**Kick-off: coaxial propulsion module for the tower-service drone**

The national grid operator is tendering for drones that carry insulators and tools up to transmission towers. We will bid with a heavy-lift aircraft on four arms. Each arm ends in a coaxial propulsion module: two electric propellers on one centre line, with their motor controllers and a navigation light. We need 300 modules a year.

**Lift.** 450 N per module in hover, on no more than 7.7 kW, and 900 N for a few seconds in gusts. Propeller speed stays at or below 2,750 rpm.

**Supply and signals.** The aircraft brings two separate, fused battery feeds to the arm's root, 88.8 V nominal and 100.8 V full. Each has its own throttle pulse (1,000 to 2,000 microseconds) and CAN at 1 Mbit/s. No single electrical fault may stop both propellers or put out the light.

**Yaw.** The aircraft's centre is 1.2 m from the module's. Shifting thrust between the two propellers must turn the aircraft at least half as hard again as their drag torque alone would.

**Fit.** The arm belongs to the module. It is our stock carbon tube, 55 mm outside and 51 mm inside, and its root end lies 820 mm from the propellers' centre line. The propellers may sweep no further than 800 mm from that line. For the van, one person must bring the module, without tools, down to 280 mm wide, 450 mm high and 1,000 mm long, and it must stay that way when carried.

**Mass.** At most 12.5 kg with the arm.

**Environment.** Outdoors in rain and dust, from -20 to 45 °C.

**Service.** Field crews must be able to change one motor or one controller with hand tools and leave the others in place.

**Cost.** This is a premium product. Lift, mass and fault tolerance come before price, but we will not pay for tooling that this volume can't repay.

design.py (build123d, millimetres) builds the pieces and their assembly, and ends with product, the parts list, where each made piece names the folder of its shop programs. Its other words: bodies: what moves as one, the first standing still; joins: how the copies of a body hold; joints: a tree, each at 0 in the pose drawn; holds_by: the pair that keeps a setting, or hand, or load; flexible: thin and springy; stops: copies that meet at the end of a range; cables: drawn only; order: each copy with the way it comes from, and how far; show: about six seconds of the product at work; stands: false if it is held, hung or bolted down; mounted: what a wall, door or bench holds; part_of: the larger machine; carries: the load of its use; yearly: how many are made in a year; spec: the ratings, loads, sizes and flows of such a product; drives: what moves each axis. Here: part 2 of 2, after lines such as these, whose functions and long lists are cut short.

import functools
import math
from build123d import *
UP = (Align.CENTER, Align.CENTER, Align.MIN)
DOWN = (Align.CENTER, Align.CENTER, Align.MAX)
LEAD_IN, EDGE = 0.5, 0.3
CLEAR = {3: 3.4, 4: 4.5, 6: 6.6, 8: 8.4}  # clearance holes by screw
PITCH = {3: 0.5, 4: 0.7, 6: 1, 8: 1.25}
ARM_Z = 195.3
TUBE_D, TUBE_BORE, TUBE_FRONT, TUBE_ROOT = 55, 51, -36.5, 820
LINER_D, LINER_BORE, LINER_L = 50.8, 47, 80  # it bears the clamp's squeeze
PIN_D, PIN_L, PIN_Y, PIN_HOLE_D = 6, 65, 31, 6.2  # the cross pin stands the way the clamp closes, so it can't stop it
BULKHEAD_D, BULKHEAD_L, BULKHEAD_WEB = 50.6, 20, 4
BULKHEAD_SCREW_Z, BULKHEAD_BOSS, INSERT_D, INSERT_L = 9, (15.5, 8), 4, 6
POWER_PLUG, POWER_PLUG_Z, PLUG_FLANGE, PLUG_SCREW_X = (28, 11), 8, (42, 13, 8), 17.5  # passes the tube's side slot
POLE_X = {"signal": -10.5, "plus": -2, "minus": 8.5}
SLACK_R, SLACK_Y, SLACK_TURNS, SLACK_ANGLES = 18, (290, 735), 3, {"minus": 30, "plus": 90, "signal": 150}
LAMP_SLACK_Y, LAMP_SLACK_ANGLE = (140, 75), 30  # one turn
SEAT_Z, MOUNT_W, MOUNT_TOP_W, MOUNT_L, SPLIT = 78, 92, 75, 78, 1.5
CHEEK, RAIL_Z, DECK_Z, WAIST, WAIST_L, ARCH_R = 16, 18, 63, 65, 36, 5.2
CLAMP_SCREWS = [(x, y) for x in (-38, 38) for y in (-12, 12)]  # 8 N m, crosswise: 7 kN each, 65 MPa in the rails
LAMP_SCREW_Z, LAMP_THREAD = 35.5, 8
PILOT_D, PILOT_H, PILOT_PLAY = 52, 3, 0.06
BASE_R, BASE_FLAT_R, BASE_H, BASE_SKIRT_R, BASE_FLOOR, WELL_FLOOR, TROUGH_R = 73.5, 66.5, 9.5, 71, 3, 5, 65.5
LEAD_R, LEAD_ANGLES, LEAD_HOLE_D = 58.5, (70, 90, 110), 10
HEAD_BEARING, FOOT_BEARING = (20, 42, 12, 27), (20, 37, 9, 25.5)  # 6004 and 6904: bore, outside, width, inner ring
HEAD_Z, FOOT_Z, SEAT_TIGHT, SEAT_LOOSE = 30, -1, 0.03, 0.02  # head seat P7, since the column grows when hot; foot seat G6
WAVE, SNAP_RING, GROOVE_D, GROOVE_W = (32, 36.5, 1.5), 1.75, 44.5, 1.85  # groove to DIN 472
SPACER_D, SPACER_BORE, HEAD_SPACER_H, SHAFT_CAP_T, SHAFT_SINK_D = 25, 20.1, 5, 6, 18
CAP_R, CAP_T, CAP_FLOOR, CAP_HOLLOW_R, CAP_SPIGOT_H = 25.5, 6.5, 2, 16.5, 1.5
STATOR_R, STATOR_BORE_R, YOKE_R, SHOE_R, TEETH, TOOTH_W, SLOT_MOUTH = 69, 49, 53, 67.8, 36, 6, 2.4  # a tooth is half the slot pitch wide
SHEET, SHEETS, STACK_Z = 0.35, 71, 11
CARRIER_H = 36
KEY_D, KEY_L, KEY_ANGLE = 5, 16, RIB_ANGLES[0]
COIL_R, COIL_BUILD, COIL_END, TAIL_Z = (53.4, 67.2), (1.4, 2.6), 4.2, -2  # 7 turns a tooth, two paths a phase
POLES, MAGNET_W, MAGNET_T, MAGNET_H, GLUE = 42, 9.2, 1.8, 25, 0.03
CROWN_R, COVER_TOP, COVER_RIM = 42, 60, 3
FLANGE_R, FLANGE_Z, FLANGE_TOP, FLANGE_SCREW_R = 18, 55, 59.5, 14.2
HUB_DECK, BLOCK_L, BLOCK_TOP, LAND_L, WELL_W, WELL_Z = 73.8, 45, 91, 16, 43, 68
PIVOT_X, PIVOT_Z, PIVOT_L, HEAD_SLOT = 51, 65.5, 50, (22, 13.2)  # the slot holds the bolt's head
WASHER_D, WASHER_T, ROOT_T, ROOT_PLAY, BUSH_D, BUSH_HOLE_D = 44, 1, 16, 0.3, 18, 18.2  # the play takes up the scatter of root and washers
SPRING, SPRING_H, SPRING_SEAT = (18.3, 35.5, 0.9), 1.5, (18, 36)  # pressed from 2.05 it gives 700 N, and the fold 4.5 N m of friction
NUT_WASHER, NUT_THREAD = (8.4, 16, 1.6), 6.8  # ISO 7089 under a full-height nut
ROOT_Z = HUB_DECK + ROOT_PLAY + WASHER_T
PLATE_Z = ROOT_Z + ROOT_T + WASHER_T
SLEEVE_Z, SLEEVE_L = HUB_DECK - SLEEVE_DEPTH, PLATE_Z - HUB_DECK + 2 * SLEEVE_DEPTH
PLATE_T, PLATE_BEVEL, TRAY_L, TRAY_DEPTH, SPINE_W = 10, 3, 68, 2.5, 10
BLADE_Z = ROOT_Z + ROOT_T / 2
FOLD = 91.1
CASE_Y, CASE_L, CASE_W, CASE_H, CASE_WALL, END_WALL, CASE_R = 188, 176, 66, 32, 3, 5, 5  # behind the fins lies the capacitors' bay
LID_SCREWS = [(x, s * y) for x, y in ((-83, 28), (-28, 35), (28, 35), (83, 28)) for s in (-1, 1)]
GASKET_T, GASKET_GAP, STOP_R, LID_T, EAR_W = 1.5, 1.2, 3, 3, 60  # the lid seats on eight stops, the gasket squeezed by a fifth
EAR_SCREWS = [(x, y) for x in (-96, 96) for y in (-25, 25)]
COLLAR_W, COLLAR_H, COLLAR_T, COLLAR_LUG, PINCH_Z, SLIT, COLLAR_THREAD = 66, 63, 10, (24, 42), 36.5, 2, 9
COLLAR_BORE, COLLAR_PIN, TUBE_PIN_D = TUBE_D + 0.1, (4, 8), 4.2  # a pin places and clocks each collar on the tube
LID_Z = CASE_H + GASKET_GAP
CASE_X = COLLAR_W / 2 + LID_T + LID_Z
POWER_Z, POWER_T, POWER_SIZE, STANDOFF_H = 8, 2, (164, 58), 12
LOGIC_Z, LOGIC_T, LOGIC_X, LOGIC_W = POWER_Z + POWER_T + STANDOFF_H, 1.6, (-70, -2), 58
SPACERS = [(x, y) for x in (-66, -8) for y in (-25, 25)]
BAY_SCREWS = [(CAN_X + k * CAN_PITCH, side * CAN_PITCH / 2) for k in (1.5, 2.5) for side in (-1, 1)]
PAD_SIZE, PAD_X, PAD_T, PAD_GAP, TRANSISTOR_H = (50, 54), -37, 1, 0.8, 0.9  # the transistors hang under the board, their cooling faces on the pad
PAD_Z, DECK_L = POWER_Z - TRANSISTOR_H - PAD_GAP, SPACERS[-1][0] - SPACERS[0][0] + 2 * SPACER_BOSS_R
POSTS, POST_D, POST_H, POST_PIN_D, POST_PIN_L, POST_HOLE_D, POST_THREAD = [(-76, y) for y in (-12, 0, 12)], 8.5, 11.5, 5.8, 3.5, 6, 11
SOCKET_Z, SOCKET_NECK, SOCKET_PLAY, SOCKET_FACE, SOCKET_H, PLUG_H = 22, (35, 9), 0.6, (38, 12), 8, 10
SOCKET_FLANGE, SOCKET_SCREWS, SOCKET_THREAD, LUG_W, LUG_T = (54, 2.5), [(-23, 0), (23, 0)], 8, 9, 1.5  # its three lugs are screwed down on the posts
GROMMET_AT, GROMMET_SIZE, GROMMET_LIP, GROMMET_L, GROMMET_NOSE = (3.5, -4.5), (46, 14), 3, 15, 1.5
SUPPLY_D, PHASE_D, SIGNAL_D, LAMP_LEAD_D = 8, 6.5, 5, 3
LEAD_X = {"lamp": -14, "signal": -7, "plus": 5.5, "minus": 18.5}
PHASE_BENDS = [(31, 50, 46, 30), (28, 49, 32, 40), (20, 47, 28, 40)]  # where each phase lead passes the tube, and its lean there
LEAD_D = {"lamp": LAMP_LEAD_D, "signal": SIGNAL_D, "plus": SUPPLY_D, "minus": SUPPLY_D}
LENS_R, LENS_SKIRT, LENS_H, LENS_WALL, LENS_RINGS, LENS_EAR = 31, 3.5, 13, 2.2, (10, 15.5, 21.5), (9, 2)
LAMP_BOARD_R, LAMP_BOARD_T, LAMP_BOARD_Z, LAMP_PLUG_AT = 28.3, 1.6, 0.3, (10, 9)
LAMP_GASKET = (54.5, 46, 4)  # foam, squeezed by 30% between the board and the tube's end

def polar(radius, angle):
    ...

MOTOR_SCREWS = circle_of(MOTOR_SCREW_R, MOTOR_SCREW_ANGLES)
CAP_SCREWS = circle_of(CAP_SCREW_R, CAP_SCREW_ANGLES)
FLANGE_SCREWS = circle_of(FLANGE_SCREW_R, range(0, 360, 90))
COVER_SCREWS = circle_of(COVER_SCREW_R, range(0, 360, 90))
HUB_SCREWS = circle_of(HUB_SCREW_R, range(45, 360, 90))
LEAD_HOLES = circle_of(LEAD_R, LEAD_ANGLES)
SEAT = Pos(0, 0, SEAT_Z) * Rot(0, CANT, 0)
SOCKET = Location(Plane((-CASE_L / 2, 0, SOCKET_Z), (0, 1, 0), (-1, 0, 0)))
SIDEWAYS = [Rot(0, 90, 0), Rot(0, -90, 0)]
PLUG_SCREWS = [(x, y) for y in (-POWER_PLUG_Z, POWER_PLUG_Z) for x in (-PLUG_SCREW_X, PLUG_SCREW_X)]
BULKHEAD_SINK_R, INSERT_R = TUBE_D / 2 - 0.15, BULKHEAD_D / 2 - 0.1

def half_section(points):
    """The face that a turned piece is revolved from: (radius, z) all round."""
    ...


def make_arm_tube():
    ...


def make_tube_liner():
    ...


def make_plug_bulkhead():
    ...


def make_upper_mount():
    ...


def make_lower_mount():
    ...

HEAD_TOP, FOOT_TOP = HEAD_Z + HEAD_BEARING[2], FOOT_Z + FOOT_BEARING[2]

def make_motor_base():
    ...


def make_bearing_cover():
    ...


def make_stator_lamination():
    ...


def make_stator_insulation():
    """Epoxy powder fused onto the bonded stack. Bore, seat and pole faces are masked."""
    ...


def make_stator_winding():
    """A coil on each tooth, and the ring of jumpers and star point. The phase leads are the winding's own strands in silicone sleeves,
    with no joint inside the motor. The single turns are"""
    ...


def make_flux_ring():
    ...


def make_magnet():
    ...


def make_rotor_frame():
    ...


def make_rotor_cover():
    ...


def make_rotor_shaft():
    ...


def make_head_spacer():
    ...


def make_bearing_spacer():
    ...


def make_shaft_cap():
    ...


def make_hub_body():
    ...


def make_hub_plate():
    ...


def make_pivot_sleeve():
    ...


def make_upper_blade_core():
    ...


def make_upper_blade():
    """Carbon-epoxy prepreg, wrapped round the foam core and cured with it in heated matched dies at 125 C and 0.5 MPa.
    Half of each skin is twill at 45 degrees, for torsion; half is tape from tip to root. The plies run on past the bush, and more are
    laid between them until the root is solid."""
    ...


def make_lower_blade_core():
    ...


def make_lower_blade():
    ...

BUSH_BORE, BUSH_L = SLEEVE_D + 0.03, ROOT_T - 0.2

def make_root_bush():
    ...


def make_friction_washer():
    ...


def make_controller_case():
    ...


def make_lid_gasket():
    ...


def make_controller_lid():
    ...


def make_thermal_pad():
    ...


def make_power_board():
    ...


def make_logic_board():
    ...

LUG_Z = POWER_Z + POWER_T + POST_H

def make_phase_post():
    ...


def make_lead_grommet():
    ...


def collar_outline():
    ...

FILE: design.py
def make_controller_collar():
    with BuildPart() as collar:
        with BuildSketch():
            add(collar_outline())
            Circle(COLLAR_BORE / 2, mode=Mode.SUBTRACT)
        extrude(amount=COLLAR_T / 2, both=True)
        chamfer(collar.edges().filter_by(GeomType.CIRCLE).filter_by(lambda edge: edge.radius > TUBE_BORE / 2), LEAD_IN)
        Box(SLIT, COLLAR_H, 2 * COLLAR_T, align=(Align.CENTER, Align.MAX, Align.CENTER), mode=Mode.SUBTRACT)
        Cylinder(COLLAR_PIN[0] / 2, COLLAR_W, rotation=(0, 90, 0), align=UP, mode=Mode.SUBTRACT)
        for side, pinch_hole in ((1, CLEAR[4]), (-1, 4)):
            with Locations(Location((0, -PINCH_Z, 0), (0, 90 * side, 0))):
                Cylinder(pinch_hole / 2, COLLAR_LUG[0], align=UP, mode=Mode.SUBTRACT)
            with Locations(*[Location((side * COLLAR_W / 2, y, 0), (0, 90 * side, 0)) for _, y in EAR_SCREWS[:2]]):
                Cylinder(2, COLLAR_THREAD, align=DOWN, mode=Mode.SUBTRACT)
    return collar.part


# ---------------------------------------------------------------- lamp


def lens_dome(radius, skirt, height):
    """A drafted skirt under an elliptic dome."""
    with BuildPart() as dome:
        with BuildSketch(Plane.XZ):
            with BuildLine():
                Polyline((0, height), (0, 0), (radius, 0), (radius - 0.1, skirt))
                Bezier((radius - 0.1, skirt), (radius - 0.5, skirt + (height - skirt) * 0.6), (radius * 0.55, height), (0, height))
            make_face()
        revolve(axis=Axis.Z)
    return dome.part


def lens_room():
    with BuildPart() as room:
        add(lens_dome(LAMP_BOARD_R - 1, LENS_SKIRT, LENS_H - LENS_WALL))
        Cone(LAMP_BOARD_R + 0.2, LAMP_BOARD_R + 0.15, LAMP_BOARD_Z + LAMP_BOARD_T, align=UP)
    return room.part


def make_lamp_lens():
    with BuildPart() as lens:
        dome = add(lens_dome(LENS_R, LENS_SKIRT, LENS_H))
        with BuildSketch():
            SlotCenterToCenter(2 * LAMP_SCREW_Z, LENS_EAR[0], rotation=90)
        extrude(amount=LENS_EAR[1], taper=2)
        for radius in LENS_RINGS:
            top = max(point.Z for point, _ in dome.find_intersection_points(Axis((radius, 0, 0), (0, 0, 1))))
            with Locations((0, 0, top + 2.9)):
                Torus(radius, 3, mode=Mode.SUBTRACT)
        add(lens_room(), mode=Mode.SUBTRACT)
        with Locations((0, LAMP_SCREW_Z), (0, -LAMP_SCREW_Z)):
            Hole(CLEAR[3] / 2)
    return lens.part


def make_lamp_board():
    with BuildPart() as board:
        Cylinder(LAMP_BOARD_R, LAMP_BOARD_T, align=UP)
    return board.part


def make_lamp_gasket():
    with BuildPart() as gasket:
        Cylinder(LAMP_GASKET[0] / 2, LAMP_GASKET[2], align=UP)
        Hole(LAMP_GASKET[1] / 2)
    return gasket.part


# ---------------------------------------------------------------- bought parts

HEADS = {4: (7, 3), 6: (10, 5)}  # ISO 4762: head across, key
SUNK_KEYS = {3: 2, 8: 5}


def make_cap_screw(d, length):
    with BuildPart() as screw:
        head = HEADS[d][0] / 2
        revolve(half_section([(0, -length), (0.39 * d, -length), (d / 2, 0.11 * d - length), (d / 2, 0), (head, 0), (head, 0.9 * d), (0.9 * head, d), (0, d)]), Axis.Z)
        with BuildSketch(Plane.XY.offset(d)):
            RegularPolygon(HEADS[d][1] / 2, 6, major_radius=False)
        extrude(amount=-0.55 * d, mode=Mode.SUBTRACT)
    return screw.part


def make_sunk_screw(d, length):
    """ISO 10642."""
    with BuildPart() as screw:
        revolve(half_section([(0, -length), (0.4 * d, -length), (d / 2, 0.1 * d - length), (d / 2, -0.62 * d), (1.12 * d, 0), (0, 0)]), Axis.Z)
        with BuildSketch():
            RegularPolygon(SUNK_KEYS[d] / 2, 6, major_radius=False)
        extrude(amount=-0.44 * d, mode=Mode.SUBTRACT)
    return screw.part


def make_button_screw(length):
    """ISO 7380 M3."""
    with BuildPart() as screw:
        revolve(half_section([(0, -length), (1.15, -length), (1.5, 0.36 - length), (1.5, 0), (2.85, 0), (2.85, 0.25), (2.6, 0.66), (1.3, 1.65), (0, 1.65)]), Axis.Z)
        with BuildSketch(Plane.XY.offset(1.65)):
            RegularPolygon(1, 6, major_radius=False)
        extrude(amount=-1.1, mode=Mode.SUBTRACT)
    return screw.part


def make_pivot_screw():
    """ISO 4017 M8."""
    with BuildPart() as screw:
        revolve(half_section([(0, -PIVOT_L), (3.4, -PIVOT_L), (4, 0.6 - PIVOT_L), (4, 0), (6.5, 0), (7.5, 0.8), (7.5, 4.5), (6.5, 5.3), (0, 5.3)]), Axis.Z)
        with BuildSketch():
            RegularPolygon(6.5, 6, major_radius=False)
        extrude(amount=PIVOT_L, both=True, mode=Mode.INTERSECT)
    return screw.part


def make_lock_nut():
    """ISO 7040 M8."""
    with BuildPart() as nut:
        revolve(half_section([(4, 0), (6.5, 0), (7.5, 0.8), (7.5, 6), (6.5, NUT_THREAD), (6.1, NUT_THREAD), (5.2, 9.2), (4, 9.2)]), Axis.Z)
        with BuildSketch():
            RegularPolygon(6.5, 6, major_radius=False)
        extrude(amount=9.2, mode=Mode.INTERSECT)
    return nut.part


def make_dowel(d, length):
    with BuildPart() as pin:
        Cylinder(d / 2, length, align=UP)
        chamfer(pin.edges().filter_by(GeomType.CIRCLE), d / 10)
    return pin.part


def make_ring(bore, outside, height, edge=0):
    """A bearing's ring, a washer, or a wave washer drawn flat."""
    with BuildPart() as ring:
        Cylinder(outside / 2, height, align=UP)
        if edge:
            chamfer(ring.edges().filter_by(GeomType.CIRCLE), edge)
        Hole(bore / 2)
    return ring.part


def make_insert():
    """Brass heat-set insert M3."""
    with BuildPart() as insert:
        Cylinder(INSERT_D / 2, INSERT_L, align=DOWN)
        Hole(1.5)
    return insert.part


def make_snap_ring():
    """DIN 472 for a bore of 42."""
    with BuildPart() as ring:
        with BuildSketch():
            Circle(GROOVE_D / 2)
            with Locations((0, 0.8)):
                Circle(19, mode=Mode.SUBTRACT)
            with Locations((0, 18)):
                RectangleRounded(14, 5.6, 1.5)
            Rectangle(3, GROOVE_D, align=(Align.CENTER, Align.MIN), mode=Mode.SUBTRACT)
            with Locations((-4.3, 18), (4.3, 18)):
                Circle(1.25, mode=Mode.SUBTRACT)
        extrude(amount=SNAP_RING)
    return ring.part


def make_phase_grommet():
    with BuildPart() as grommet:
        neck, lip = LEAD_HOLE_D / 2, LEAD_HOLE_D / 2 + 1.5
        revolve(half_section([(PHASE_D / 2, -1.5), (lip, -1.5), (lip, 0), (neck, 0), (neck, BASE_FLOOR), (lip, BASE_FLOOR), (lip, BASE_FLOOR + 1.5), (PHASE_D / 2, BASE_FLOOR + 1.5)]), Axis.Z)
    return grommet.part


def make_board_spacer():
    with BuildPart() as spacer:
        with BuildSketch():
            RegularPolygon(2.5, 6, major_radius=False)
        extrude(amount=STANDOFF_H)
        Cylinder(1.5, 6, align=DOWN)
        with Locations((0, 0, STANDOFF_H)):
            Hole(1.5, 8)
    return spacer.part


def make_phase_socket():
    """z = 0 on the case's front face, +Z outward."""
    with BuildPart() as socket:
        with BuildSketch():
            SlotOverall(*SOCKET_FACE)
        extrude(amount=SOCKET_H)
        with BuildSketch():
            SlotOverall(SOCKET_FLANGE[0], SOCKET_FACE[1])
            with Locations(*SOCKET_SCREWS):
                Circle(CLEAR[3] / 2, mode=Mode.SUBTRACT)
        extrude(amount=SOCKET_FLANGE[1])
        with BuildSketch():
            SlotOverall(*SOCKET_NECK)
        extrude(amount=-END_WALL - 1)
        with BuildSketch(Plane.XZ.offset(LUG_Z - SOCKET_Z)):
            with Locations(*[(y, -CASE_L / 2 - x) for x, y in POSTS]):
                Rectangle(LUG_W, CASE_L / 2 + POSTS[0][0], align=(Align.CENTER, Align.MIN))
                Circle(LUG_W / 2)
                Circle(CLEAR[4] / 2 + EDGE, mode=Mode.SUBTRACT)
        extrude(amount=LUG_T)
        add(plug_nose(), mode=Mode.SUBTRACT)
    return socket.part


def plug_nose():
    with BuildPart() as nose:
        with BuildSketch(Plane.XY.offset(1)):
            SlotOverall(*SOCKET_NECK)
            with Locations((6, SOCKET_NECK[1] / 2)):  # the key
                Rectangle(2, 3, mode=Mode.SUBTRACT)
        extrude(amount=SOCKET_H - 1)
    return nose.part


def make_phase_plug():
    with BuildPart() as plug:
        with BuildSketch(Plane.XY.offset(SOCKET_H)):
            SlotOverall(*SOCKET_FACE)
        extrude(amount=PLUG_H)
        fillet(plug.edges().group_by(Axis.Z)[-1], 1.5)
        add(plug_nose())
    return plug.part


def make_power_plug():
    """z = 0 on the bulkhead's inner face, +Z toward the aircraft."""
    with BuildPart() as plug:
        with BuildSketch():
            RectangleRounded(*POWER_PLUG, 3)
        extrude(amount=BULKHEAD_L - 1)
        with BuildSketch():
            SlotOverall(*PLUG_FLANGE[:2])
            with Locations((PLUG_SCREW_X, 0), (-PLUG_SCREW_X, 0)):
                Circle(1.5, mode=Mode.SUBTRACT)
        extrude(amount=-PLUG_FLANGE[2])
        for lead, x in POLE_X.items():
            with Locations((x, 0, BULKHEAD_L - 1)):
                Hole(LEAD_D[lead] / 2, 13)
        with Locations(((POLE_X["plus"] + POLE_X["minus"]) / 2, POWER_PLUG[1] / 2, BULKHEAD_L - 1)):  # the key
            Box(2, 3, 13, align=DOWN, mode=Mode.SUBTRACT)
    return plug.part


def make_disc_spring():
    """DIN 2093 C 35.5, as it is fitted; its narrow end lies in the hub's groove."""
    bore, outside, thickness = SPRING[0] / 2, SPRING[1] / 2, SPRING[2]
    with BuildPart() as spring:
        revolve(half_section([(bore, 0), (bore + 1, 0), (outside, SPRING_H - thickness), (outside, SPRING_H), (outside - 1, SPRING_H), (bore, thickness)]), Axis.Z)
    return spring.part


# ---------------------------------------------------------------- places

ARM = Pos(0, 0, ARM_Z)
TURNED_OVER = Rot(180, 0, 0)
MOTORS = [ARM * SEAT, ARM * TURNED_OVER * SEAT * Rot(0, 0, 180)]
CONTROLLERS = [ARM * Location(Plane((side * CASE_X, CASE_Y, 0), (0, 1, 0), (-side, 0, 0))) for side in (1, -1)]
COLLARS = [ARM * Pos(0, CASE_Y + x, 0) * Rot(90, 0, 0) for x, _ in EAR_SCREWS[::2]]
LAMP = ARM * Pos(0, -MOUNT_L / 2, 0) * Rot(90, 0, 0)
BULKHEAD = ARM * Pos(0, TUBE_ROOT - BULKHEAD_L, 0) * Rot(-90, 0, 0)
BULKHEAD_SIDES = [BULKHEAD * Pos(0, 0, BULKHEAD_SCREW_Z) * side for side in SIDEWAYS]
FOLDS = [motor * Rot(0, 0, turn) * Pos(PIVOT_X, 0, 0) for motor in MOTORS for turn in (0, 180)]
BLADES = [fold * Pos(0, 0, BLADE_Z) * (TURNED_OVER if k > 1 else Pos()) for k, fold in enumerate(FOLDS)]


def each(frames, spots=((0, 0),), z=0, turn=Pos()):
    return [frame * Pos(x, y, z) * turn for frame in frames for x, y in spots]


if __name__ == "__main__":
    base, cap, lamination, winding = make_motor_base(), make_bearing_cover(), make_stator_lamination(), make_stator_winding()
    ring, magnet, frame, cover, shaft = make_flux_ring(), make_magnet(), make_rotor_frame(), make_rotor_cover(), make_rotor_shaft()
    head_inner, foot_inner = (make_ring(bore, inner, width) for bore, _, width, inner in (HEAD_BEARING, FOOT_BEARING))
    head_outer, foot_outer = (make_ring(inner + 0.6, outside, width, 0.3) for _, outside, width, inner in (HEAD_BEARING, FOOT_BEARING))
    head_spacer, bearing_spacer, shaft_cap, wave, snap_ring = make_head_spacer(), make_bearing_spacer(), make_shaft_cap(), make_ring(*WAVE), make_snap_ring()
    key, phase_grommet, insulation = make_dowel(KEY_D, KEY_L), make_phase_grommet(), make_stator_insulation()
    sunk_screw, sunk_long, shaft_screw = make_sunk_screw(3, 10), make_sunk_screw(3, 12), make_sunk_screw(8, 25)
    hub, plate, bush, washer, pivot, nut = make_hub_body(), make_hub_plate(), make_root_bush(), make_friction_washer(), make_pivot_screw(), make_lock_nut()
    sleeve, nut_washer = make_pivot_sleeve(), make_ring(*NUT_WASHER)
    upper_blade, upper_core, lower_blade, lower_core = make_upper_blade(), make_upper_blade_core(), make_lower_blade(), make_lower_blade_core()
    case, gasket, lid, pad, post = make_controller_case(), make_lid_gasket(), make_controller_lid(), make_thermal_pad(), make_phase_post()
    power_board, logic_board, spacer, lead_grommet, collar = make_power_board(), make_logic_board(), make_board_spacer(), make_lead_grommet(), make_controller_collar()
    socket, phase_plug, power_plug, collar_pin = make_phase_socket(), make_phase_plug(), make_power_plug(), make_dowel(*COLLAR_PIN)
    m6_long, m6_short, m4_long, m4_short = make_cap_screw(6, 20), make_cap_screw(6, 14), make_cap_screw(4, 20), make_cap_screw(4, 10)
    clamp_screw, button_screw, button_short, disc_spring, insert = make_cap_screw(6, 30), make_button_screw(8), make_button_screw(6), make_disc_spring(), make_insert()

    assembly = Compound(children=[
        ARM * make_arm_tube(),  # Arm tube-1
        ARM * Pos(0, TUBE_FRONT, 0) * Rot(-90, 0, 0) * make_tube_liner(),  # Tube liner-1
        ARM * Pos(0, PIN_Y, -PIN_L / 2) * make_dowel(PIN_D, PIN_L),  # Cross pin-1
        ARM * make_upper_mount(),  # Upper mount-1
        ARM * TURNED_OVER * make_lower_mount(),  # Lower mount-1
        *[at * clamp_screw for at in each([ARM], CLAMP_SCREWS, RAIL_Z)],  # Clamp screw with thread lock
        BULKHEAD * make_plug_bulkhead(),  # Plug bulkhead-1
        *[at * insert for at in each(BULKHEAD_SIDES, z=INSERT_R)],  # Bulkhead insert
        *[at * sunk_screw for at in each(BULKHEAD_SIDES, z=BULKHEAD_SINK_R - 0.04)],  # Bulkhead screw with nylon patch
        *[at * power_plug for at in each([BULKHEAD, BULKHEAD * Rot(0, 0, 180)], [(0, -POWER_PLUG_Z)])],  # Power plug
        *[at * button_screw for at in each([BULKHEAD], PLUG_SCREWS, BULKHEAD_WEB)],  # Plug screw with nylon patch
        *[at * base for at in MOTORS],  # Motor base
        *[at * m6_short for at in each(MOTORS, MOTOR_SCREWS, WELL_FLOOR)],  # Motor screw with thread lock
        *[at * Pos(0, 0, STACK_Z + k * SHEET) * lamination for at in MOTORS for k in range(SHEETS)],  # Stator lamination
        *[at * insulation for at in each(MOTORS, z=STACK_Z)],  # Stator insulation
        *[at * winding for at in each(MOTORS, z=STACK_Z)],  # Stator winding
        *[at * key for at in each(MOTORS, [polar(STATOR_BORE_R, KEY_ANGLE)], CARRIER_H - KEY_L - 0.5)],  # Stator key
        *[at * phase_grommet for at in each(MOTORS, LEAD_HOLES)],  # Phase grommet
        *[at * head_outer for at in each(MOTORS, z=HEAD_Z)],  # Head bearing outer ring
        *[at * head_inner for at in each(MOTORS, z=HEAD_Z)],  # Head bearing inner ring
        *[at * foot_outer for at in each(MOTORS, z=FOOT_Z)],  # Foot bearing outer ring
        *[at * foot_inner for at in each(MOTORS, z=FOOT_Z)],  # Foot bearing inner ring
        *[at * cap for at in each(MOTORS, z=-PILOT_H)],  # Bearing cover
        *[at * sunk_long for at in each(MOTORS, CAP_SCREWS, -PILOT_H - CAP_T + 0.04, TURNED_OVER)],  # Bearing cover screw with thread lock
        *[at * shaft for at in MOTORS],  # Rotor shaft
        *[at * head_spacer for at in each(MOTORS, z=HEAD_TOP)],  # Head spacer
        *[at * bearing_spacer for at in each(MOTORS, z=FOOT_TOP)],  # Bearing spacer
        *[at * shaft_cap for at in each(MOTORS, z=FOOT_Z - SHAFT_CAP_T, turn=TURNED_OVER)],  # Shaft cap
        *[at * shaft_screw for at in each(MOTORS, z=FOOT_Z - SHAFT_CAP_T + 0.04, turn=TURNED_OVER)],  # Shaft cap screw with thread lock
        *[at * wave for at in each(MOTORS, z=FOOT_TOP)],  # Wave washer
        *[at * snap_ring for at in each(MOTORS, z=HEAD_TOP)],  # Snap ring
        *[at * frame for at in MOTORS],  # Rotor frame
        *[at * sunk_screw for at in each(MOTORS, FLANGE_SCREWS, FLANGE_TOP - 0.04)],  # Shaft screw with thread lock
        *[at * ring for at in MOTORS],  # Flux ring
        *[at * Rot(0, 0, k * 360 / POLES) * magnet for at in each(MOTORS, z=STACK_Z) for k in range(POLES)],  # Magnet
        *[at * cover for at in MOTORS],  # Rotor cover
        *[at * sunk_screw for at in each(MOTORS, COVER_SCREWS, COVER_TOP - 0.04)],  # Rotor cover screw with thread lock
        *[at * hub for at in MOTORS],  # Hub body
        *[at * m6_long for at in each(MOTORS, HUB_SCREWS, WELL_Z)],  # Hub screw with thread lock
        *[at * plate for at in each(MOTORS, z=PLATE_Z)],  # Hub plate
        *[at * pivot for at in each(FOLDS, z=PIVOT_Z, turn=TURNED_OVER)],  # Pivot screw
        *[at * sleeve for at in each(FOLDS, z=SLEEVE_Z)],  # Pivot sleeve
        *[at * disc_spring for at in each(FOLDS, z=ROOT_Z - WASHER_T - SPRING_H)],  # Pivot disc spring
        *[at * nut_washer for at in each(FOLDS, z=PLATE_Z + PLATE_T)],  # Pivot washer
        *[at * nut for at in each(FOLDS, z=PLATE_Z + PLATE_T + NUT_WASHER[2])],  # Pivot lock nut
        *[at * Pos(0, 0, z - WASHER_T) * washer for at in FOLDS for z in (ROOT_Z, PLATE_Z)],  # Friction washer
        *[at * bush for at in each(FOLDS, z=BLADE_Z - BUSH_L / 2)],  # Root bush
        *[at * upper_blade for at in BLADES[:2]],  # Upper blade
        *[at * upper_core for at in BLADES[:2]],  # Upper blade core
        *[at * lower_blade for at in BLADES[2:]],  # Lower blade
        *[at * lower_core for at in BLADES[2:]],  # Lower blade core
        *[at * collar for at in COLLARS],  # Controller collar
        *[at * Pos(COLLAR_LUG[0] / 2, -PINCH_Z, 0) * Rot(0, 90, 0) * m4_long for at in COLLARS],  # Pinch screw with thread lock
        *[at * Pos(COLLAR_W / 2, 0, 0) * Rot(0, -90, 0) * collar_pin for at in COLLARS],  # Collar pin
        *[at * case for at in CONTROLLERS],  # Controller case
        *[at * pad for at in each(CONTROLLERS, [(PAD_X, 0)], PAD_Z)],  # Thermal pad
        *[at * power_board for at in each(CONTROLLERS, z=POWER_Z)],  # Power board
        *[at * post for at in each(CONTROLLERS, POSTS, POWER_Z + POWER_T)],  # Phase post
        *[at * m4_short for at in each(CONTROLLERS, POSTS, LUG_Z + LUG_T)],  # Post screw with thread lock
        *[at * spacer for at in each(CONTROLLERS, SPACERS, POWER_Z + POWER_T)],  # Board spacer
        *[at * button_short for at in each(CONTROLLERS, BAY_SCREWS, POWER_Z + POWER_T)],  # Power board screw with thread lock
        *[at * logic_board for at in each(CONTROLLERS, z=LOGIC_Z)],  # Logic board
        *[at * button_screw for at in each(CONTROLLERS, SPACERS, LOGIC_Z + LOGIC_T)],  # Board screw with thread lock
        *[at * SOCKET * socket for at in CONTROLLERS],  # Phase socket
        *[at * button_screw for at in each([at * SOCKET for at in CONTROLLERS], SOCKET_SCREWS, SOCKET_FLANGE[1])],  # Socket screw with thread lock
        *[at * SOCKET * phase_plug for at in CONTROLLERS],  # Phase plug
        *[at * gasket for at in each(CONTROLLERS, z=CASE_H + (GASKET_GAP - GASKET_T) / 2)],  # Lid gasket
        *[at * lid for at in each(CONTROLLERS, z=LID_Z)],  # Controller lid
        *[at * sunk_screw for at in each(CONTROLLERS, LID_SCREWS, LID_Z + LID_T - 0.04)],  # Lid screw with thread lock
        *[at * lead_grommet for at in each(CONTROLLERS, [GROMMET_AT], LID_Z)],  # Lead grommet
        *[at * m4_short for at in each(CONTROLLERS, EAR_SCREWS, LID_Z, TURNED_OVER)],  # Controller screw with thread lock
        LAMP * make_lamp_lens(),  # Lamp lens-1
        LAMP * Pos(0, 0, LAMP_BOARD_Z) * make_lamp_board(),  # Lamp board-1
        LAMP * Pos(0, 0, (LAMP_BOARD_Z - MOUNT_L / 2 - TUBE_FRONT - LAMP_GASKET[2]) / 2) * make_lamp_gasket(),  # Lamp gasket-1
        *[at * button_screw for at in each([LAMP], [(0, LAMP_SCREW_Z), (0, -LAMP_SCREW_Z)], LENS_EAR[1])],  # Lamp screw
    ])


def spot(frame, x=0, y=0, z=0):
    return [round(v, 3) for v in (frame * Pos(x, y, z)).position]


def way(frame, x=0, y=0, z=1):
    return [round(v, 5) for v in ((frame * Pos(x, y, z)).position - frame.position).normalized()]

def share(name, count, k):
    """The copies of a piece that belong to the k-th motor, blade or controller, where each has count of them."""
    return [f"{name}-{k * count + n + 1}" for n in range(count)]


def made(name, material, finish, **more):
    return {name: {"folder": name.lower().replace(" ", "_"), "material": material, "finish": finish, **more}}


def tapped(d, spots, top, bottom):
    return [{"male": False, "d": d, "pitch": PITCH[d], "from": [x, y, top], "to": [x, y, bottom]} for x, y in spots]


def put(copies, frame=ARM, toward=(0, 0, 1), travel=30):
    return {"put": copies, "from": way(frame, *toward), "travel": travel}


BACK = (0, 0, -1)
ROTOR_NAMES = ["upper rotor", "lower rotor"]
BLADE_COPIES = [(f"{hand} blade-{n}", f"{hand} blade core-{n}") for hand in ("Upper", "Lower") for n in (1, 2)]
FOLD_NAMES = [f"{hand} fold {n}" for hand in ("upper", "lower") for n in (1, 2)]
ROTOR_PIECES = {"Rotor shaft": 1, "Rotor frame": 1, "Flux ring": 1, "Magnet": POLES, "Rotor cover": 1, "Shaft screw with thread lock": 4,
                "Rotor cover screw with thread lock": 4, "Head bearing inner ring": 1, "Foot bearing inner ring": 1, "Head spacer": 1, "Bearing spacer": 1,
                "Shaft cap": 1, "Shaft cap screw with thread lock": 1, "Hub body": 1, "Hub plate": 1, "Hub screw with thread lock": 4, "Pivot screw": 2,
                "Pivot sleeve": 2, "Pivot disc spring": 2, "Pivot washer": 2, "Pivot lock nut": 2, "Friction washer": 4}


def motor_joins(k):
    n, sheets = k + 1, share("Stator lamination", SHEETS, k)
    return [
        *[[below, above, "glue"] for below, above in zip(sheets, sheets[1:])],  # bonding varnish
        *[[sheet, f"Motor base-{n}", "glue"] for sheet in (sheets[0], sheets[SHEETS // 2])],  # the stack's whole bore is bonded
        *[[f"Stator insulation-{n}", sheet, "glue"] for sheet in (sheets[0], sheets[-1])],  # fused to every sheet
        [f"Stator winding-{n}", f"Stator insulation-{n}", "glue"],  # varnished
        [f"Stator key-{n}", f"Motor base-{n}", "glue"],
        [f"Head bearing outer ring-{n}", f"Motor base-{n}", "press"],  # with retaining compound
        *[[f"{end} bearing inner ring-{n}", f"Rotor shaft-{n}", "press"] for end in ("Head", "Foot")],
        [f"Flux ring-{n}", f"Rotor frame-{n}", "press"],  # shrunk on at 120 C, with retaining compound
        *[[magnet, f"Flux ring-{n}", "glue"] for magnet in share("Magnet", POLES, k)],
    ]


def controller_joins(k):
    n = k + 1
    return [
        *[[post, f"Power board-{n}", "solder"] for post in share("Phase post", 3, k)],
        [f"Thermal pad-{n}", f"Controller case-{n}", "glue"],  # by its own tacky face
        [f"Phase plug-{n}", f"Phase socket-{n}", "press"],  # plugged in and latched
        [f"Lead grommet-{n}", f"Controller lid-{n}", "press"],
        [f"Controller collar-{n}", "Arm tube-1", "clamp"], [f"Collar pin-{n}", f"Controller collar-{n}", "press"],
        [f"Bulkhead insert-{n}", "Plug bulkhead-1", "press"],  # sunk in hot
    ]


def motor_steps(k):
    n, at, sheets = k + 1, MOTORS[k], share("Stator lamination", SHEETS, k)
    return [
        {"group": f"stator {n}", "steps": [
            {"put": sheets[:1]}, *[put([sheet], at, travel=5) for sheet in sheets[1:]],
            {"put": [f"Stator insulation-{n}"], "in_place": "poured"}, {"put": [f"Stator winding-{n}"], "in_place": "wound"}]},
        {"group": f"rotor {n}", "steps": [  # then balanced to G6.3 with putty in the frame's groove
            {"put": [f"Rotor frame-{n}"]}, put([f"Rotor shaft-{n}"], at, travel=65), put(share("Shaft screw with thread lock", 4, k), at, travel=15),
            put([f"Flux ring-{n}"], at, BACK, 15), put(share("Magnet", POLES, k), at, BACK),
            put([f"Rotor cover-{n}"], at, travel=15), put(share("Rotor cover screw with thread lock", 4, k), at, travel=15)]},
        {"group": f"motor {n}", "steps": [
            {"put": [f"Motor base-{n}"]},
            put([f"Head bearing outer ring-{n}", f"Head bearing inner ring-{n}"], at, travel=20), put([f"Snap ring-{n}"], at, travel=10),
            put(share("Phase grommet", 3, k), at, BACK, 10), put([f"Stator key-{n}"], at, travel=20), put([f"@stator {n}"], at, travel=50),
            put([f"Head spacer-{n}"], at, travel=10), put([f"@rotor {n}"], at, travel=55),  # pressed in a guide, against a sleeve under the inner ring
            put([f"Bearing spacer-{n}"], at, BACK, 35), put([f"Wave washer-{n}"], at, BACK, 15),
            put([f"Foot bearing outer ring-{n}", f"Foot bearing inner ring-{n}"], at, BACK, 15),
            put([f"Shaft cap-{n}"], at, BACK, 10), put([f"Shaft cap screw with thread lock-{n}"], at, BACK, 30),
            put([f"Bearing cover-{n}"], at, BACK, 10), put(share("Bearing cover screw with thread lock", 3, k), at, BACK, 15)]},
        put([f"@motor {n}"], at, travel=15), put(share("Motor screw with thread lock", 4, k), at, travel=75),
    ]


def controller_steps(k):
    n, at = k + 1, CONTROLLERS[k]
    return [
        {"group": f"power stage {n}", "steps": [{"put": [f"Power board-{n}"]}, put(share("Phase post", 3, k), at, travel=10)]},
        {"group": f"controller {n}", "steps": [
            {"put": [f"Controller case-{n}"]}, put([f"Thermal pad-{n}"], at), put([f"@power stage {n}"], at, travel=35),
            put(share("Board spacer", 4, k), at, travel=35), put(share("Power board screw with thread lock", 4, k), at, travel=35),
            put([f"Phase socket-{n}"], at, (-1, 0, 0), 20),
            put(share("Socket screw with thread lock", 2, k), at, (-1, 0, 0), 15), put(share("Post screw with thread lock", 3, k), at, travel=15),
            put([f"Logic board-{n}"], at, travel=15), put(share("Board screw with thread lock", 4, k), at, travel=20),
            put([f"Lid gasket-{n}"], at, travel=5), put([f"Controller lid-{n}"], at, travel=5),
            put(share("Lid screw with thread lock", len(LID_SCREWS), k), at, travel=15), put([f"Lead grommet-{n}"], at, travel=10)]},
        # Draw cords take its leads through the slot, to the root and to the lamp; their plugs are fitted there
        put([f"@controller {n}"], at, BACK, 25), put(share("Controller screw with thread lock", 4, k), at, BACK, 45),
        put([f"Phase plug-{n}"], at, (-1, 0, 0), 10),
    ]


def propeller_steps(k):
    n, at, washers, blades = k + 1, MOTORS[k], share("Friction washer", 4, k), (2 * k, 2 * k + 1)
    return [
        *[{"group": f"blade {b + 1}", "steps": [  # the two are matched to 20 g mm, and printed with their hand, as the motors are
            {"put": [BLADE_COPIES[b][1]]}, {"put": [BLADE_COPIES[b][0]], "in_place": "wound"}, put([f"Root bush-{b + 1}"], at, travel=20)]} for b in blades],
        {"group": f"propeller {n}", "steps": [  # then balanced to G6.3 with putty in the hub's pockets
            {"put": [f"Hub body-{n}"]}, put(share("Pivot sleeve", 2, k), at, travel=10), put(share("Pivot disc spring", 2, k), at, travel=30),
            put(washers[::2], at, travel=30), *[put([f"@blade {b + 1}"], at, travel=35) for b in blades],
            put(washers[1::2], at, travel=10), put([f"Hub plate-{n}"], at, travel=10), put(share("Pivot screw", 2, k), at, BACK, 60),
            put(share("Pivot washer", 2, k), at, travel=15), put(share("Pivot lock nut", 2, k), at, travel=15)]},
        put([f"@propeller {n}"], at, travel=15), put(share("Hub screw with thread lock", 4, k), at, travel=60),
    ]


def cable(d, finish, *points):
    return {"d": d, "finish": finish, "through": [["arm", spot(frame, *at), way(frame, *along)] for frame, at, along in points]}


def coil(frame, ends, turns, angle):
    """Points of a lead that is coiled about the tube's axis, at each quarter turn."""
    rise, count = (ends[1] - ends[0]) / (turns * math.tau), 4 * turns
    rounds = [polar(SLACK_R, angle + 90 * n) for n in range(count + 1)]
    return [(frame, (x, ends[0] + (ends[1] - ends[0]) * n / count, z), (-z, rise, x)) for n, (x, z) in enumerate(rounds)]


def channel_cables(k):
    """The leads of one controller. side is a frame on the tube's axis, its x toward the controller and its z toward the motor."""
    at, motor, side = CONTROLLERS[k], MOTORS[k], ARM * Rot(0, 180 * k, 0)
    lane_z, mouth = -GROMMET_AT[1], LID_Z + GROMMET_L
    aft, fore, inward = (0, 1, 0), (0, -1, 0), (0, 0, 1)
    plug_y = TUBE_ROOT - BULKHEAD_L - PLUG_FLANGE[2]
    cables = []
    for lead, finish, start, lane in (("minus", "black rubber", POWER_Z + POWER_T, -2), ("plus", "red rubber", POWER_Z + POWER_T, -11),
                                      ("signal", "grey rubber", LOGIC_Z + LOGIC_T, -18.5)):
        x, bend = LEAD_X[lead], CASE_X - mouth + 2
        cables.append(cable(LEAD_D[lead], finish, (at, (x, -lane_z, start), inward), (at, (x, -lane_z, CASE_X - lane - bend), inward),
                            (side, (lane, CASE_Y + x + bend, lane_z), aft), *coil(side, SLACK_Y, SLACK_TURNS, SLACK_ANGLES[lead]),
                            (side, (POLE_X[lead], plug_y, POWER_PLUG_Z), aft)))
    x = LEAD_X["lamp"]
    cables.append(cable(LAMP_LEAD_D, "black rubber", (at, (x, -lane_z, LOGIC_Z + LOGIC_T), inward), (at, (x, -lane_z, mouth), inward),
                        (side, (LAMP_PLUG_AT[0], CASE_Y + x - 13, lane_z), fore), *coil(side, LAMP_SLACK_Y, 1, LAMP_SLACK_ANGLE),
                        *((side, (LAMP_PLUG_AT[0], y, LAMP_PLUG_AT[1]), fore) for y in (MOUNT_L / 2, -MOUNT_L / 2 - LAMP_BOARD_Z))))
    face_y, face_x = CASE_Y - CASE_L / 2 - SOCKET_H - PLUG_H, CASE_X - SOCKET_Z
    for (_, z), (x, y), (*bend, lean), finish in zip(POSTS[::-1], LEAD_HOLES, PHASE_BENDS, ("black rubber", "orange rubber", "black rubber")):
        rise, inboard = polar(1, lean)
        cables.append(cable(PHASE_D, finish, (side, (face_x, face_y, z), fore), (side, bend, (-inboard, 0, rise)),
                            (motor, (x, y, TAIL_Z), inward)))
    return cables


ALU, HARD_ALU, SILVER = "aluminium 6061-T6", "aluminium 7075-T6", "anodised aluminium"
PREPREG = "carbon fibre and epoxy resin prepreg, twill and unidirectional tape, 0.2 a ply"

product = {
    "name": "Coaxial drone propulsion module",
    "yearly": 300,
    "pieces": {
        "Arm tube": {"bought": "carbon fibre tube 55 x 51, cut to length, slotted and drilled", "material": "carbon fibre", "finish": "#3c3c3e plastic", "grams": 440},
        **made("Tube liner", ALU, SILVER),
        "Cross pin": {"bought": "ISO2338 6x65"},
        **made("Upper mount", ALU, SILVER),
        **made("Lower mount", ALU, SILVER),
        "Clamp screw with thread lock": {"bought": "ISO4762 M6x30"},
        **made("Plug bulkhead", "PA12", "black plastic"),
        "Bulkhead insert": {"bought": "INSERT M3x6"},
        "Bulkhead screw with nylon patch": {"bought": "ISO10642 M3x10"},
        "Power plug": {"bought": "anti-spark panel plug, 2 poles 150 V 150 A and 6 signal pins, keyed", "finish": "yellow plastic", "grams": 32,
                       "threads": tapped(3, [(-PLUG_SCREW_X, 0), (PLUG_SCREW_X, 0)], 0, -PLUG_FLANGE[2])},
        "Plug screw with nylon patch": {"bought": "ISO7380 M3x8", "finish": "stainless steel"},
        **made("Motor base", ALU, SILVER),
        "Motor screw with thread lock": {"bought": "ISO4762 M6x14"},
        **made("Stator lamination", "electrical steel M270-35A", "steel"),
        # Powder and wire are bought; the maker coats the stack and winds it
        "Stator insulation": {"bought": "epoxy resin coating powder, 180 C, fused 0.25 thick", "material": "epoxy resin", "finish": "#2f6b4f plastic", "grams": 17},
        "Stator winding": {"bought": "enamelled copper winding wire, 180 C, three phases in star, 100 V 130 A", "material": "copper", "finish": "#c8501e paint", "grams": 365},
        "Stator key": {"bought": "ISO2338 5x16"},
        "Phase grommet": {"bought": "rubber grommet 6.5 x 10 x 3", "material": "rubber EPDM", "finish": "black rubber", "grams": 0.5},
        # Both bearings have more than the normal clearance, since their press fits take some of it
        "Head bearing outer ring": {"bought": "ball bearing 6004-2RS C4 20 x 42 x 12", "material": "bearing steel 100Cr6", "finish": "steel", "grams": 48},
        "Head bearing inner ring": {"bought": "ball bearing 6004-2RS C4 20 x 42 x 12", "material": "bearing steel 100Cr6", "finish": "steel", "grams": 21},
        "Foot bearing outer ring": {"bought": "ball bearing 6904-2RS C3 20 x 37 x 9", "material": "bearing steel 100Cr6", "finish": "steel", "grams": 25},
        "Foot bearing inner ring": {"bought": "ball bearing 6904-2RS C3 20 x 37 x 9", "material": "bearing steel 100Cr6", "finish": "steel", "grams": 12},
        **made("Bearing cover", ALU, SILVER),
        "Bearing cover screw with thread lock": {"bought": "ISO10642 M3x12"},
        **made("Rotor shaft", "stainless steel 420", "stainless steel"),
        **made("Head spacer", HARD_ALU, SILVER),
        **made("Bearing spacer", HARD_ALU, SILVER),
        **made("Shaft cap", HARD_ALU, SILVER),
        "Shaft cap screw with thread lock": {"bought": "ISO10642 M8x25"},
        "Wave washer": {"bought": "wave washer 32 x 36.5 x 0.5, free height 3, 120 N at 1.5", "material": "stainless spring steel 301", "finish": "stainless steel", "grams": 1},
        "Snap ring": {"bought": "circlip DIN 472 42 x 1.75", "material": "stainless spring steel 301", "finish": "stainless steel", "grams": 5.4, "flexible": True},
        **made("Rotor frame", HARD_ALU, SILVER),
        "Shaft screw with thread lock": {"bought": "ISO10642 M3x10"},
        **made("Flux ring", "mild steel S235", "zinc steel"),
        "Magnet": {"bought": "neodymium arc magnet N45SH 25 x 9.2 x 1.8", "material": "neodymium", "finish": "nickel", "grams": 3.1},
        **made("Rotor cover", ALU, SILVER),
        "Rotor cover screw with thread lock": {"bought": "ISO10642 M3x10"},
        **made("Hub body", HARD_ALU, SILVER),
        "Hub screw with thread lock": {"bought": "ISO4762 M6x20"},
        **made("Hub plate", HARD_ALU, SILVER),
        "Pivot screw": {"bought": "ISO4017 M8x50", "finish": "zinc steel"},
        **made("Pivot sleeve", "stainless steel 420", "stainless steel"),
        "Pivot disc spring": {"bought": "disc spring DIN 2093 C 35.5 x 18.3 x 0.9, free height 2.05", "material": "stainless spring steel 301", "finish": "stainless steel", "grams": 5.1},
        "Pivot washer": {"bought": "ISO7089 M8", "finish": "zinc steel"},
        "Pivot lock nut": {"bought": "nylon-insert lock nut ISO 7040 M8, class 8", "material": "bolt steel 23MnB4", "finish": "zinc steel", "grams": 5.1,
                           "threads": tapped(8, [(0, 0)], 0, NUT_THREAD)},
        **made("Friction washer", "acetal (POM)", "black plastic"),
        **made("Root bush", "phosphor bronze", "bronze"),
        # The prepreg is bought; the maker wraps it round the core by hand and cures it in the dies that are made with the core's
        "Upper blade": {"bought": PREPREG, "material": "carbon fibre", "finish": "#2a2a2c plastic", "grams": 251},
        **made("Upper blade core", "foam", "white plastic"),  # rigid PMI foam, 110 kg/m3: it bears 180 C and 3 MPa
        "Lower blade": {"bought": PREPREG, "material": "carbon fibre", "finish": "#2a2a2c plastic", "grams": 251},
        **made("Lower blade core", "foam", "white plastic"),
        **made("Controller collar", ALU, SILVER),
        "Pinch screw with thread lock": {"bought": "ISO4762 M4x20"},
        "Collar pin": {"bought": "ISO2338 4x8"},
        **made("Controller case", ALU, SILVER),
        **made("Thermal pad", "silicone", "grey rubber"),  # soft filled gap pad, 6 W/m K, 5 kV
        **made("Power board", "FR4", "green plastic"),
        **made("Phase post", "brass C360", "brass"),
        "Post screw with thread lock": {"bought": "ISO4762 M4x10"},
        "Board spacer": {"bought": "hexagon spacer M3 x 12, male and female", "material": "brass C360", "finish": "nickel", "grams": 2,  # with thread lock
                         "threads": [{"male": True, "d": 3, "pitch": PITCH[3], "from": [0, 0, 0], "to": [0, 0, -6]}, *tapped(3, [(0, 0)], STANDOFF_H, STANDOFF_H - 8)]},
        "Power board screw with thread lock": {"bought": "ISO7380 M3x6", "finish": "stainless steel"},
        **made("Logic board", "FR4", "green plastic"),
        "Board screw with thread lock": {"bought": "ISO7380 M3x8", "finish": "stainless steel"},
        "Phase socket": {"bought": "flange socket with gasket and screw lugs, 3 poles, keyed, 150 V 150 A", "finish": "black plastic", "grams": 24},
        "Socket screw with thread lock": {"bought": "ISO7380 M3x8", "finish": "stainless steel"},
        "Phase plug": {"bought": "cable plug, 3 poles, keyed, with latch, 150 V 150 A", "finish": "black plastic", "grams": 20},
        **made("Lid gasket", "silicone", "black rubber"),
        **made("Controller lid", "aluminium 5052-H32", SILVER),
        "Lid screw with thread lock": {"bought": "ISO10642 M3x10"},
        **made("Lead grommet", "rubber EPDM", "black rubber"),
        "Controller screw with thread lock": {"bought": "ISO4762 M4x10"},
        **made("Lamp lens", "PC", "#8c8c8c plastic"),
        **made("Lamp board", "FR4", "white plastic"),
        **made("Lamp gasket", "foam", "black rubber"),
        "Lamp screw": {"bought": "ISO7380 M3x8", "finish": "stainless steel"},  # with a nylon patch: thread lock would craze the lens
    },
    "bodies": {
        "arm": ["Arm tube-1"],
        **{name: [copy for piece, count in ROTOR_PIECES.items() for copy in share(piece, count, k)] for k, name in enumerate(ROTOR_NAMES)},
        **{f"blade {b + 1}": [*copies, f"Root bush-{b + 1}"] for b, copies in enumerate(BLADE_COPIES)},
    },
    "joins": [
        ["Tube liner-1", "Arm tube-1", "glue"], ["Lamp board-1", "Lamp lens-1", "glue"],
        ["Cross pin-1", "Arm tube-1", "glue"], ["Upper mount-1", "Arm tube-1", "clamp"], ["Lower mount-1", "Arm tube-1", "clamp"],
        *[join for k in (0, 1) for join in motor_joins(k) + controller_joins(k)],
        *[[blade, core, "glue"] for blade, core in BLADE_COPIES],  # by the prepreg's own resin
        *[[f"Root bush-{b + 1}", blade, "glue"] for b, (blade, _) in enumerate(BLADE_COPIES)],
    ],
    "joints": [  # each rotor's axis points so that a positive turn blows downward
        *[{"name": name, "type": "hinge", "on": "arm", "moves": name, "at": spot(at, z=HEAD_Z), "axis": way(at, *BACK)} for name, at in zip(ROTOR_NAMES, MOTORS)],
        *[{"name": name, "type": "hinge", "on": ROTOR_NAMES[b // 2], "moves": f"blade {b + 1}", "at": spot(BLADES[b]), "axis": way(FOLDS[b]),
           "range": [-FOLD, FOLD], "holds_by": [f"Friction washer-{2 * b + 2}", BLADE_COPIES[b][0]]} for b, name in enumerate(FOLD_NAMES)],
    ],
    "stops": [{"joint": name, "at": end, "between": [BLADE_COPIES[b][0], f"Hub body-{b // 2 + 1}"]} for b, name in enumerate(FOLD_NAMES) for end in (-FOLD, FOLD)],
    # At 35 rpm a volt: the pair lifts 450 N at 2000 rpm and 16 N m each, and 900 N at 2750 rpm and 32 N m each
    "drives": [{"joint": name, "by": [f"Stator winding-{k + 1}", f"Flux ring-{k + 1}"], "rated": 19, "peak": 39, "speed": 16500, "brake": False} for k, name in enumerate(ROTOR_NAMES)],
    # Rails, one set for each channel:
    #   battery, 88.8 V (24 cells, 100.8 V full), 45 A in hover and 130 A peak: power plug, 16 mm2 red and black leads, power board
    #   12 V, 0.25 A: step-down converter on the power board; feeds the gate drivers, the lamp and, through the header, the logic board
    #   3.3 V, 0.1 A: a regulator on the logic board for the processor, another on the power board for the current amplifiers
    #   5 V, 0.12 A: an isolated converter on the logic board, for the bus side of the CAN transceiver; a resistor gives it its least load
    # Motor: 24 transistors of 150 V under the power board, phase posts, socket, plug and three 10 mm2 leads. It has no brake and no
    #   encoder: the processor reads the rotor's place from the phase voltages and three shunts; a thermistor lies over the transistors
    # Start and run-down: under 400 rpm the torque is held to 6 N m, which the folds' friction (9 N m) bears without slipping
    # Heat: at 130 A a transistor loses 5.3 W and stands 25 K over the case. It leaves through the pad and the fins, in the propellers' wash;
    #   the processor limits the current, and lowers it by the thermistor
    # Protection: the fuse is the aircraft's, at its battery. At 112 V a comparator blocks the gates; the coasting motor gives less than the
    #   battery, and 2200 uF take what is left in windings and leads with a rise of 2 V
    # Lamp: each logic board feeds a string of its own through a 65 mA limiter and its own lead; the channels have no conductor in common
    # Throttle and CAN: the grey lead from the power plug, both isolated. The bus is terminated in the aircraft, or by a solder jumper
    # Stop: the module has no button; the aircraft disarms it, a lost signal blocks the gates, and its main switch cuts the battery
    "cables": [*channel_cables(0), *channel_cables(1)],
    "order": [
        {"put": ["Arm tube-1"]}, put(["Tube liner-1"], toward=(0, -1, 0), travel=LINER_L + 5),
        put(["Controller collar-2"], toward=(0, -1, 0), travel=335), put(["Controller collar-1"], toward=(0, -1, 0), travel=145),
        put(share("Collar pin", 2, 0), toward=(1, 0, 0), travel=15), put(share("Pinch screw with thread lock", 2, 0), toward=(1, 0, 0), travel=50),
        put(["Cross pin-1"], travel=PIN_L + 5), put(["Lower mount-1"], toward=BACK, travel=35), put(["Upper mount-1"], travel=35),
        put(share("Clamp screw with thread lock", len(CLAMP_SCREWS), 0), travel=95),
        *motor_steps(0), *motor_steps(1), *controller_steps(0), *controller_steps(1),
        {"group": "bulkhead", "steps": [
            {"put": ["Plug bulkhead-1"]}, *[put([f"Bulkhead insert-{k + 1}"], side, travel=10) for k, side in enumerate(BULKHEAD_SIDES)],
            put(share("Power plug", 2, 0), BULKHEAD, BACK, 25), put(share("Plug screw with nylon patch", 4, 0), BULKHEAD, travel=25)]},
        put(["@bulkhead"], BULKHEAD, travel=35), *[put([f"Bulkhead screw with nylon patch-{k + 1}"], side, travel=15) for k, side in enumerate(BULKHEAD_SIDES)],
        {"group": "lamp", "steps": [{"put": ["Lamp lens-1"]}, put(["Lamp board-1"], LAMP, BACK, 5), put(["Lamp gasket-1"], LAMP, BACK, 5)]},
        put(["@lamp"], LAMP, travel=10), put(share("Lamp screw", 2, 0), LAMP, travel=15),
        *propeller_steps(0), *propeller_steps(1),
    ],
    "show": [
        {"move": dict(zip(FOLD_NAMES, (88, -88, 88, -88))), "seconds": 1.2},
        {"move": dict.fromkeys(FOLD_NAMES, 0), "seconds": 1.2},
        {"light": True, "seconds": 0.3},
        {"move": dict.fromkeys(ROTOR_NAMES, 1440), "seconds": 3.5, "steady": True},
    ],
    "stands": False,
    "mounted": ["Arm tube-1"],
    "part_of": "heavy-lift multirotor drone",
    "carries": [{"on": [f"Hub plate-{k + 1}"], "newtons": 450, "way": [0, 0, 1]} for k in (0, 1)],
    "spec": {"grams": 9800, "volts": 88.8, "watts": 7700, "rpm": 2750, "use": "drone, outdoor"},  # the mass is an estimate: 9.3 kg and the tube
}
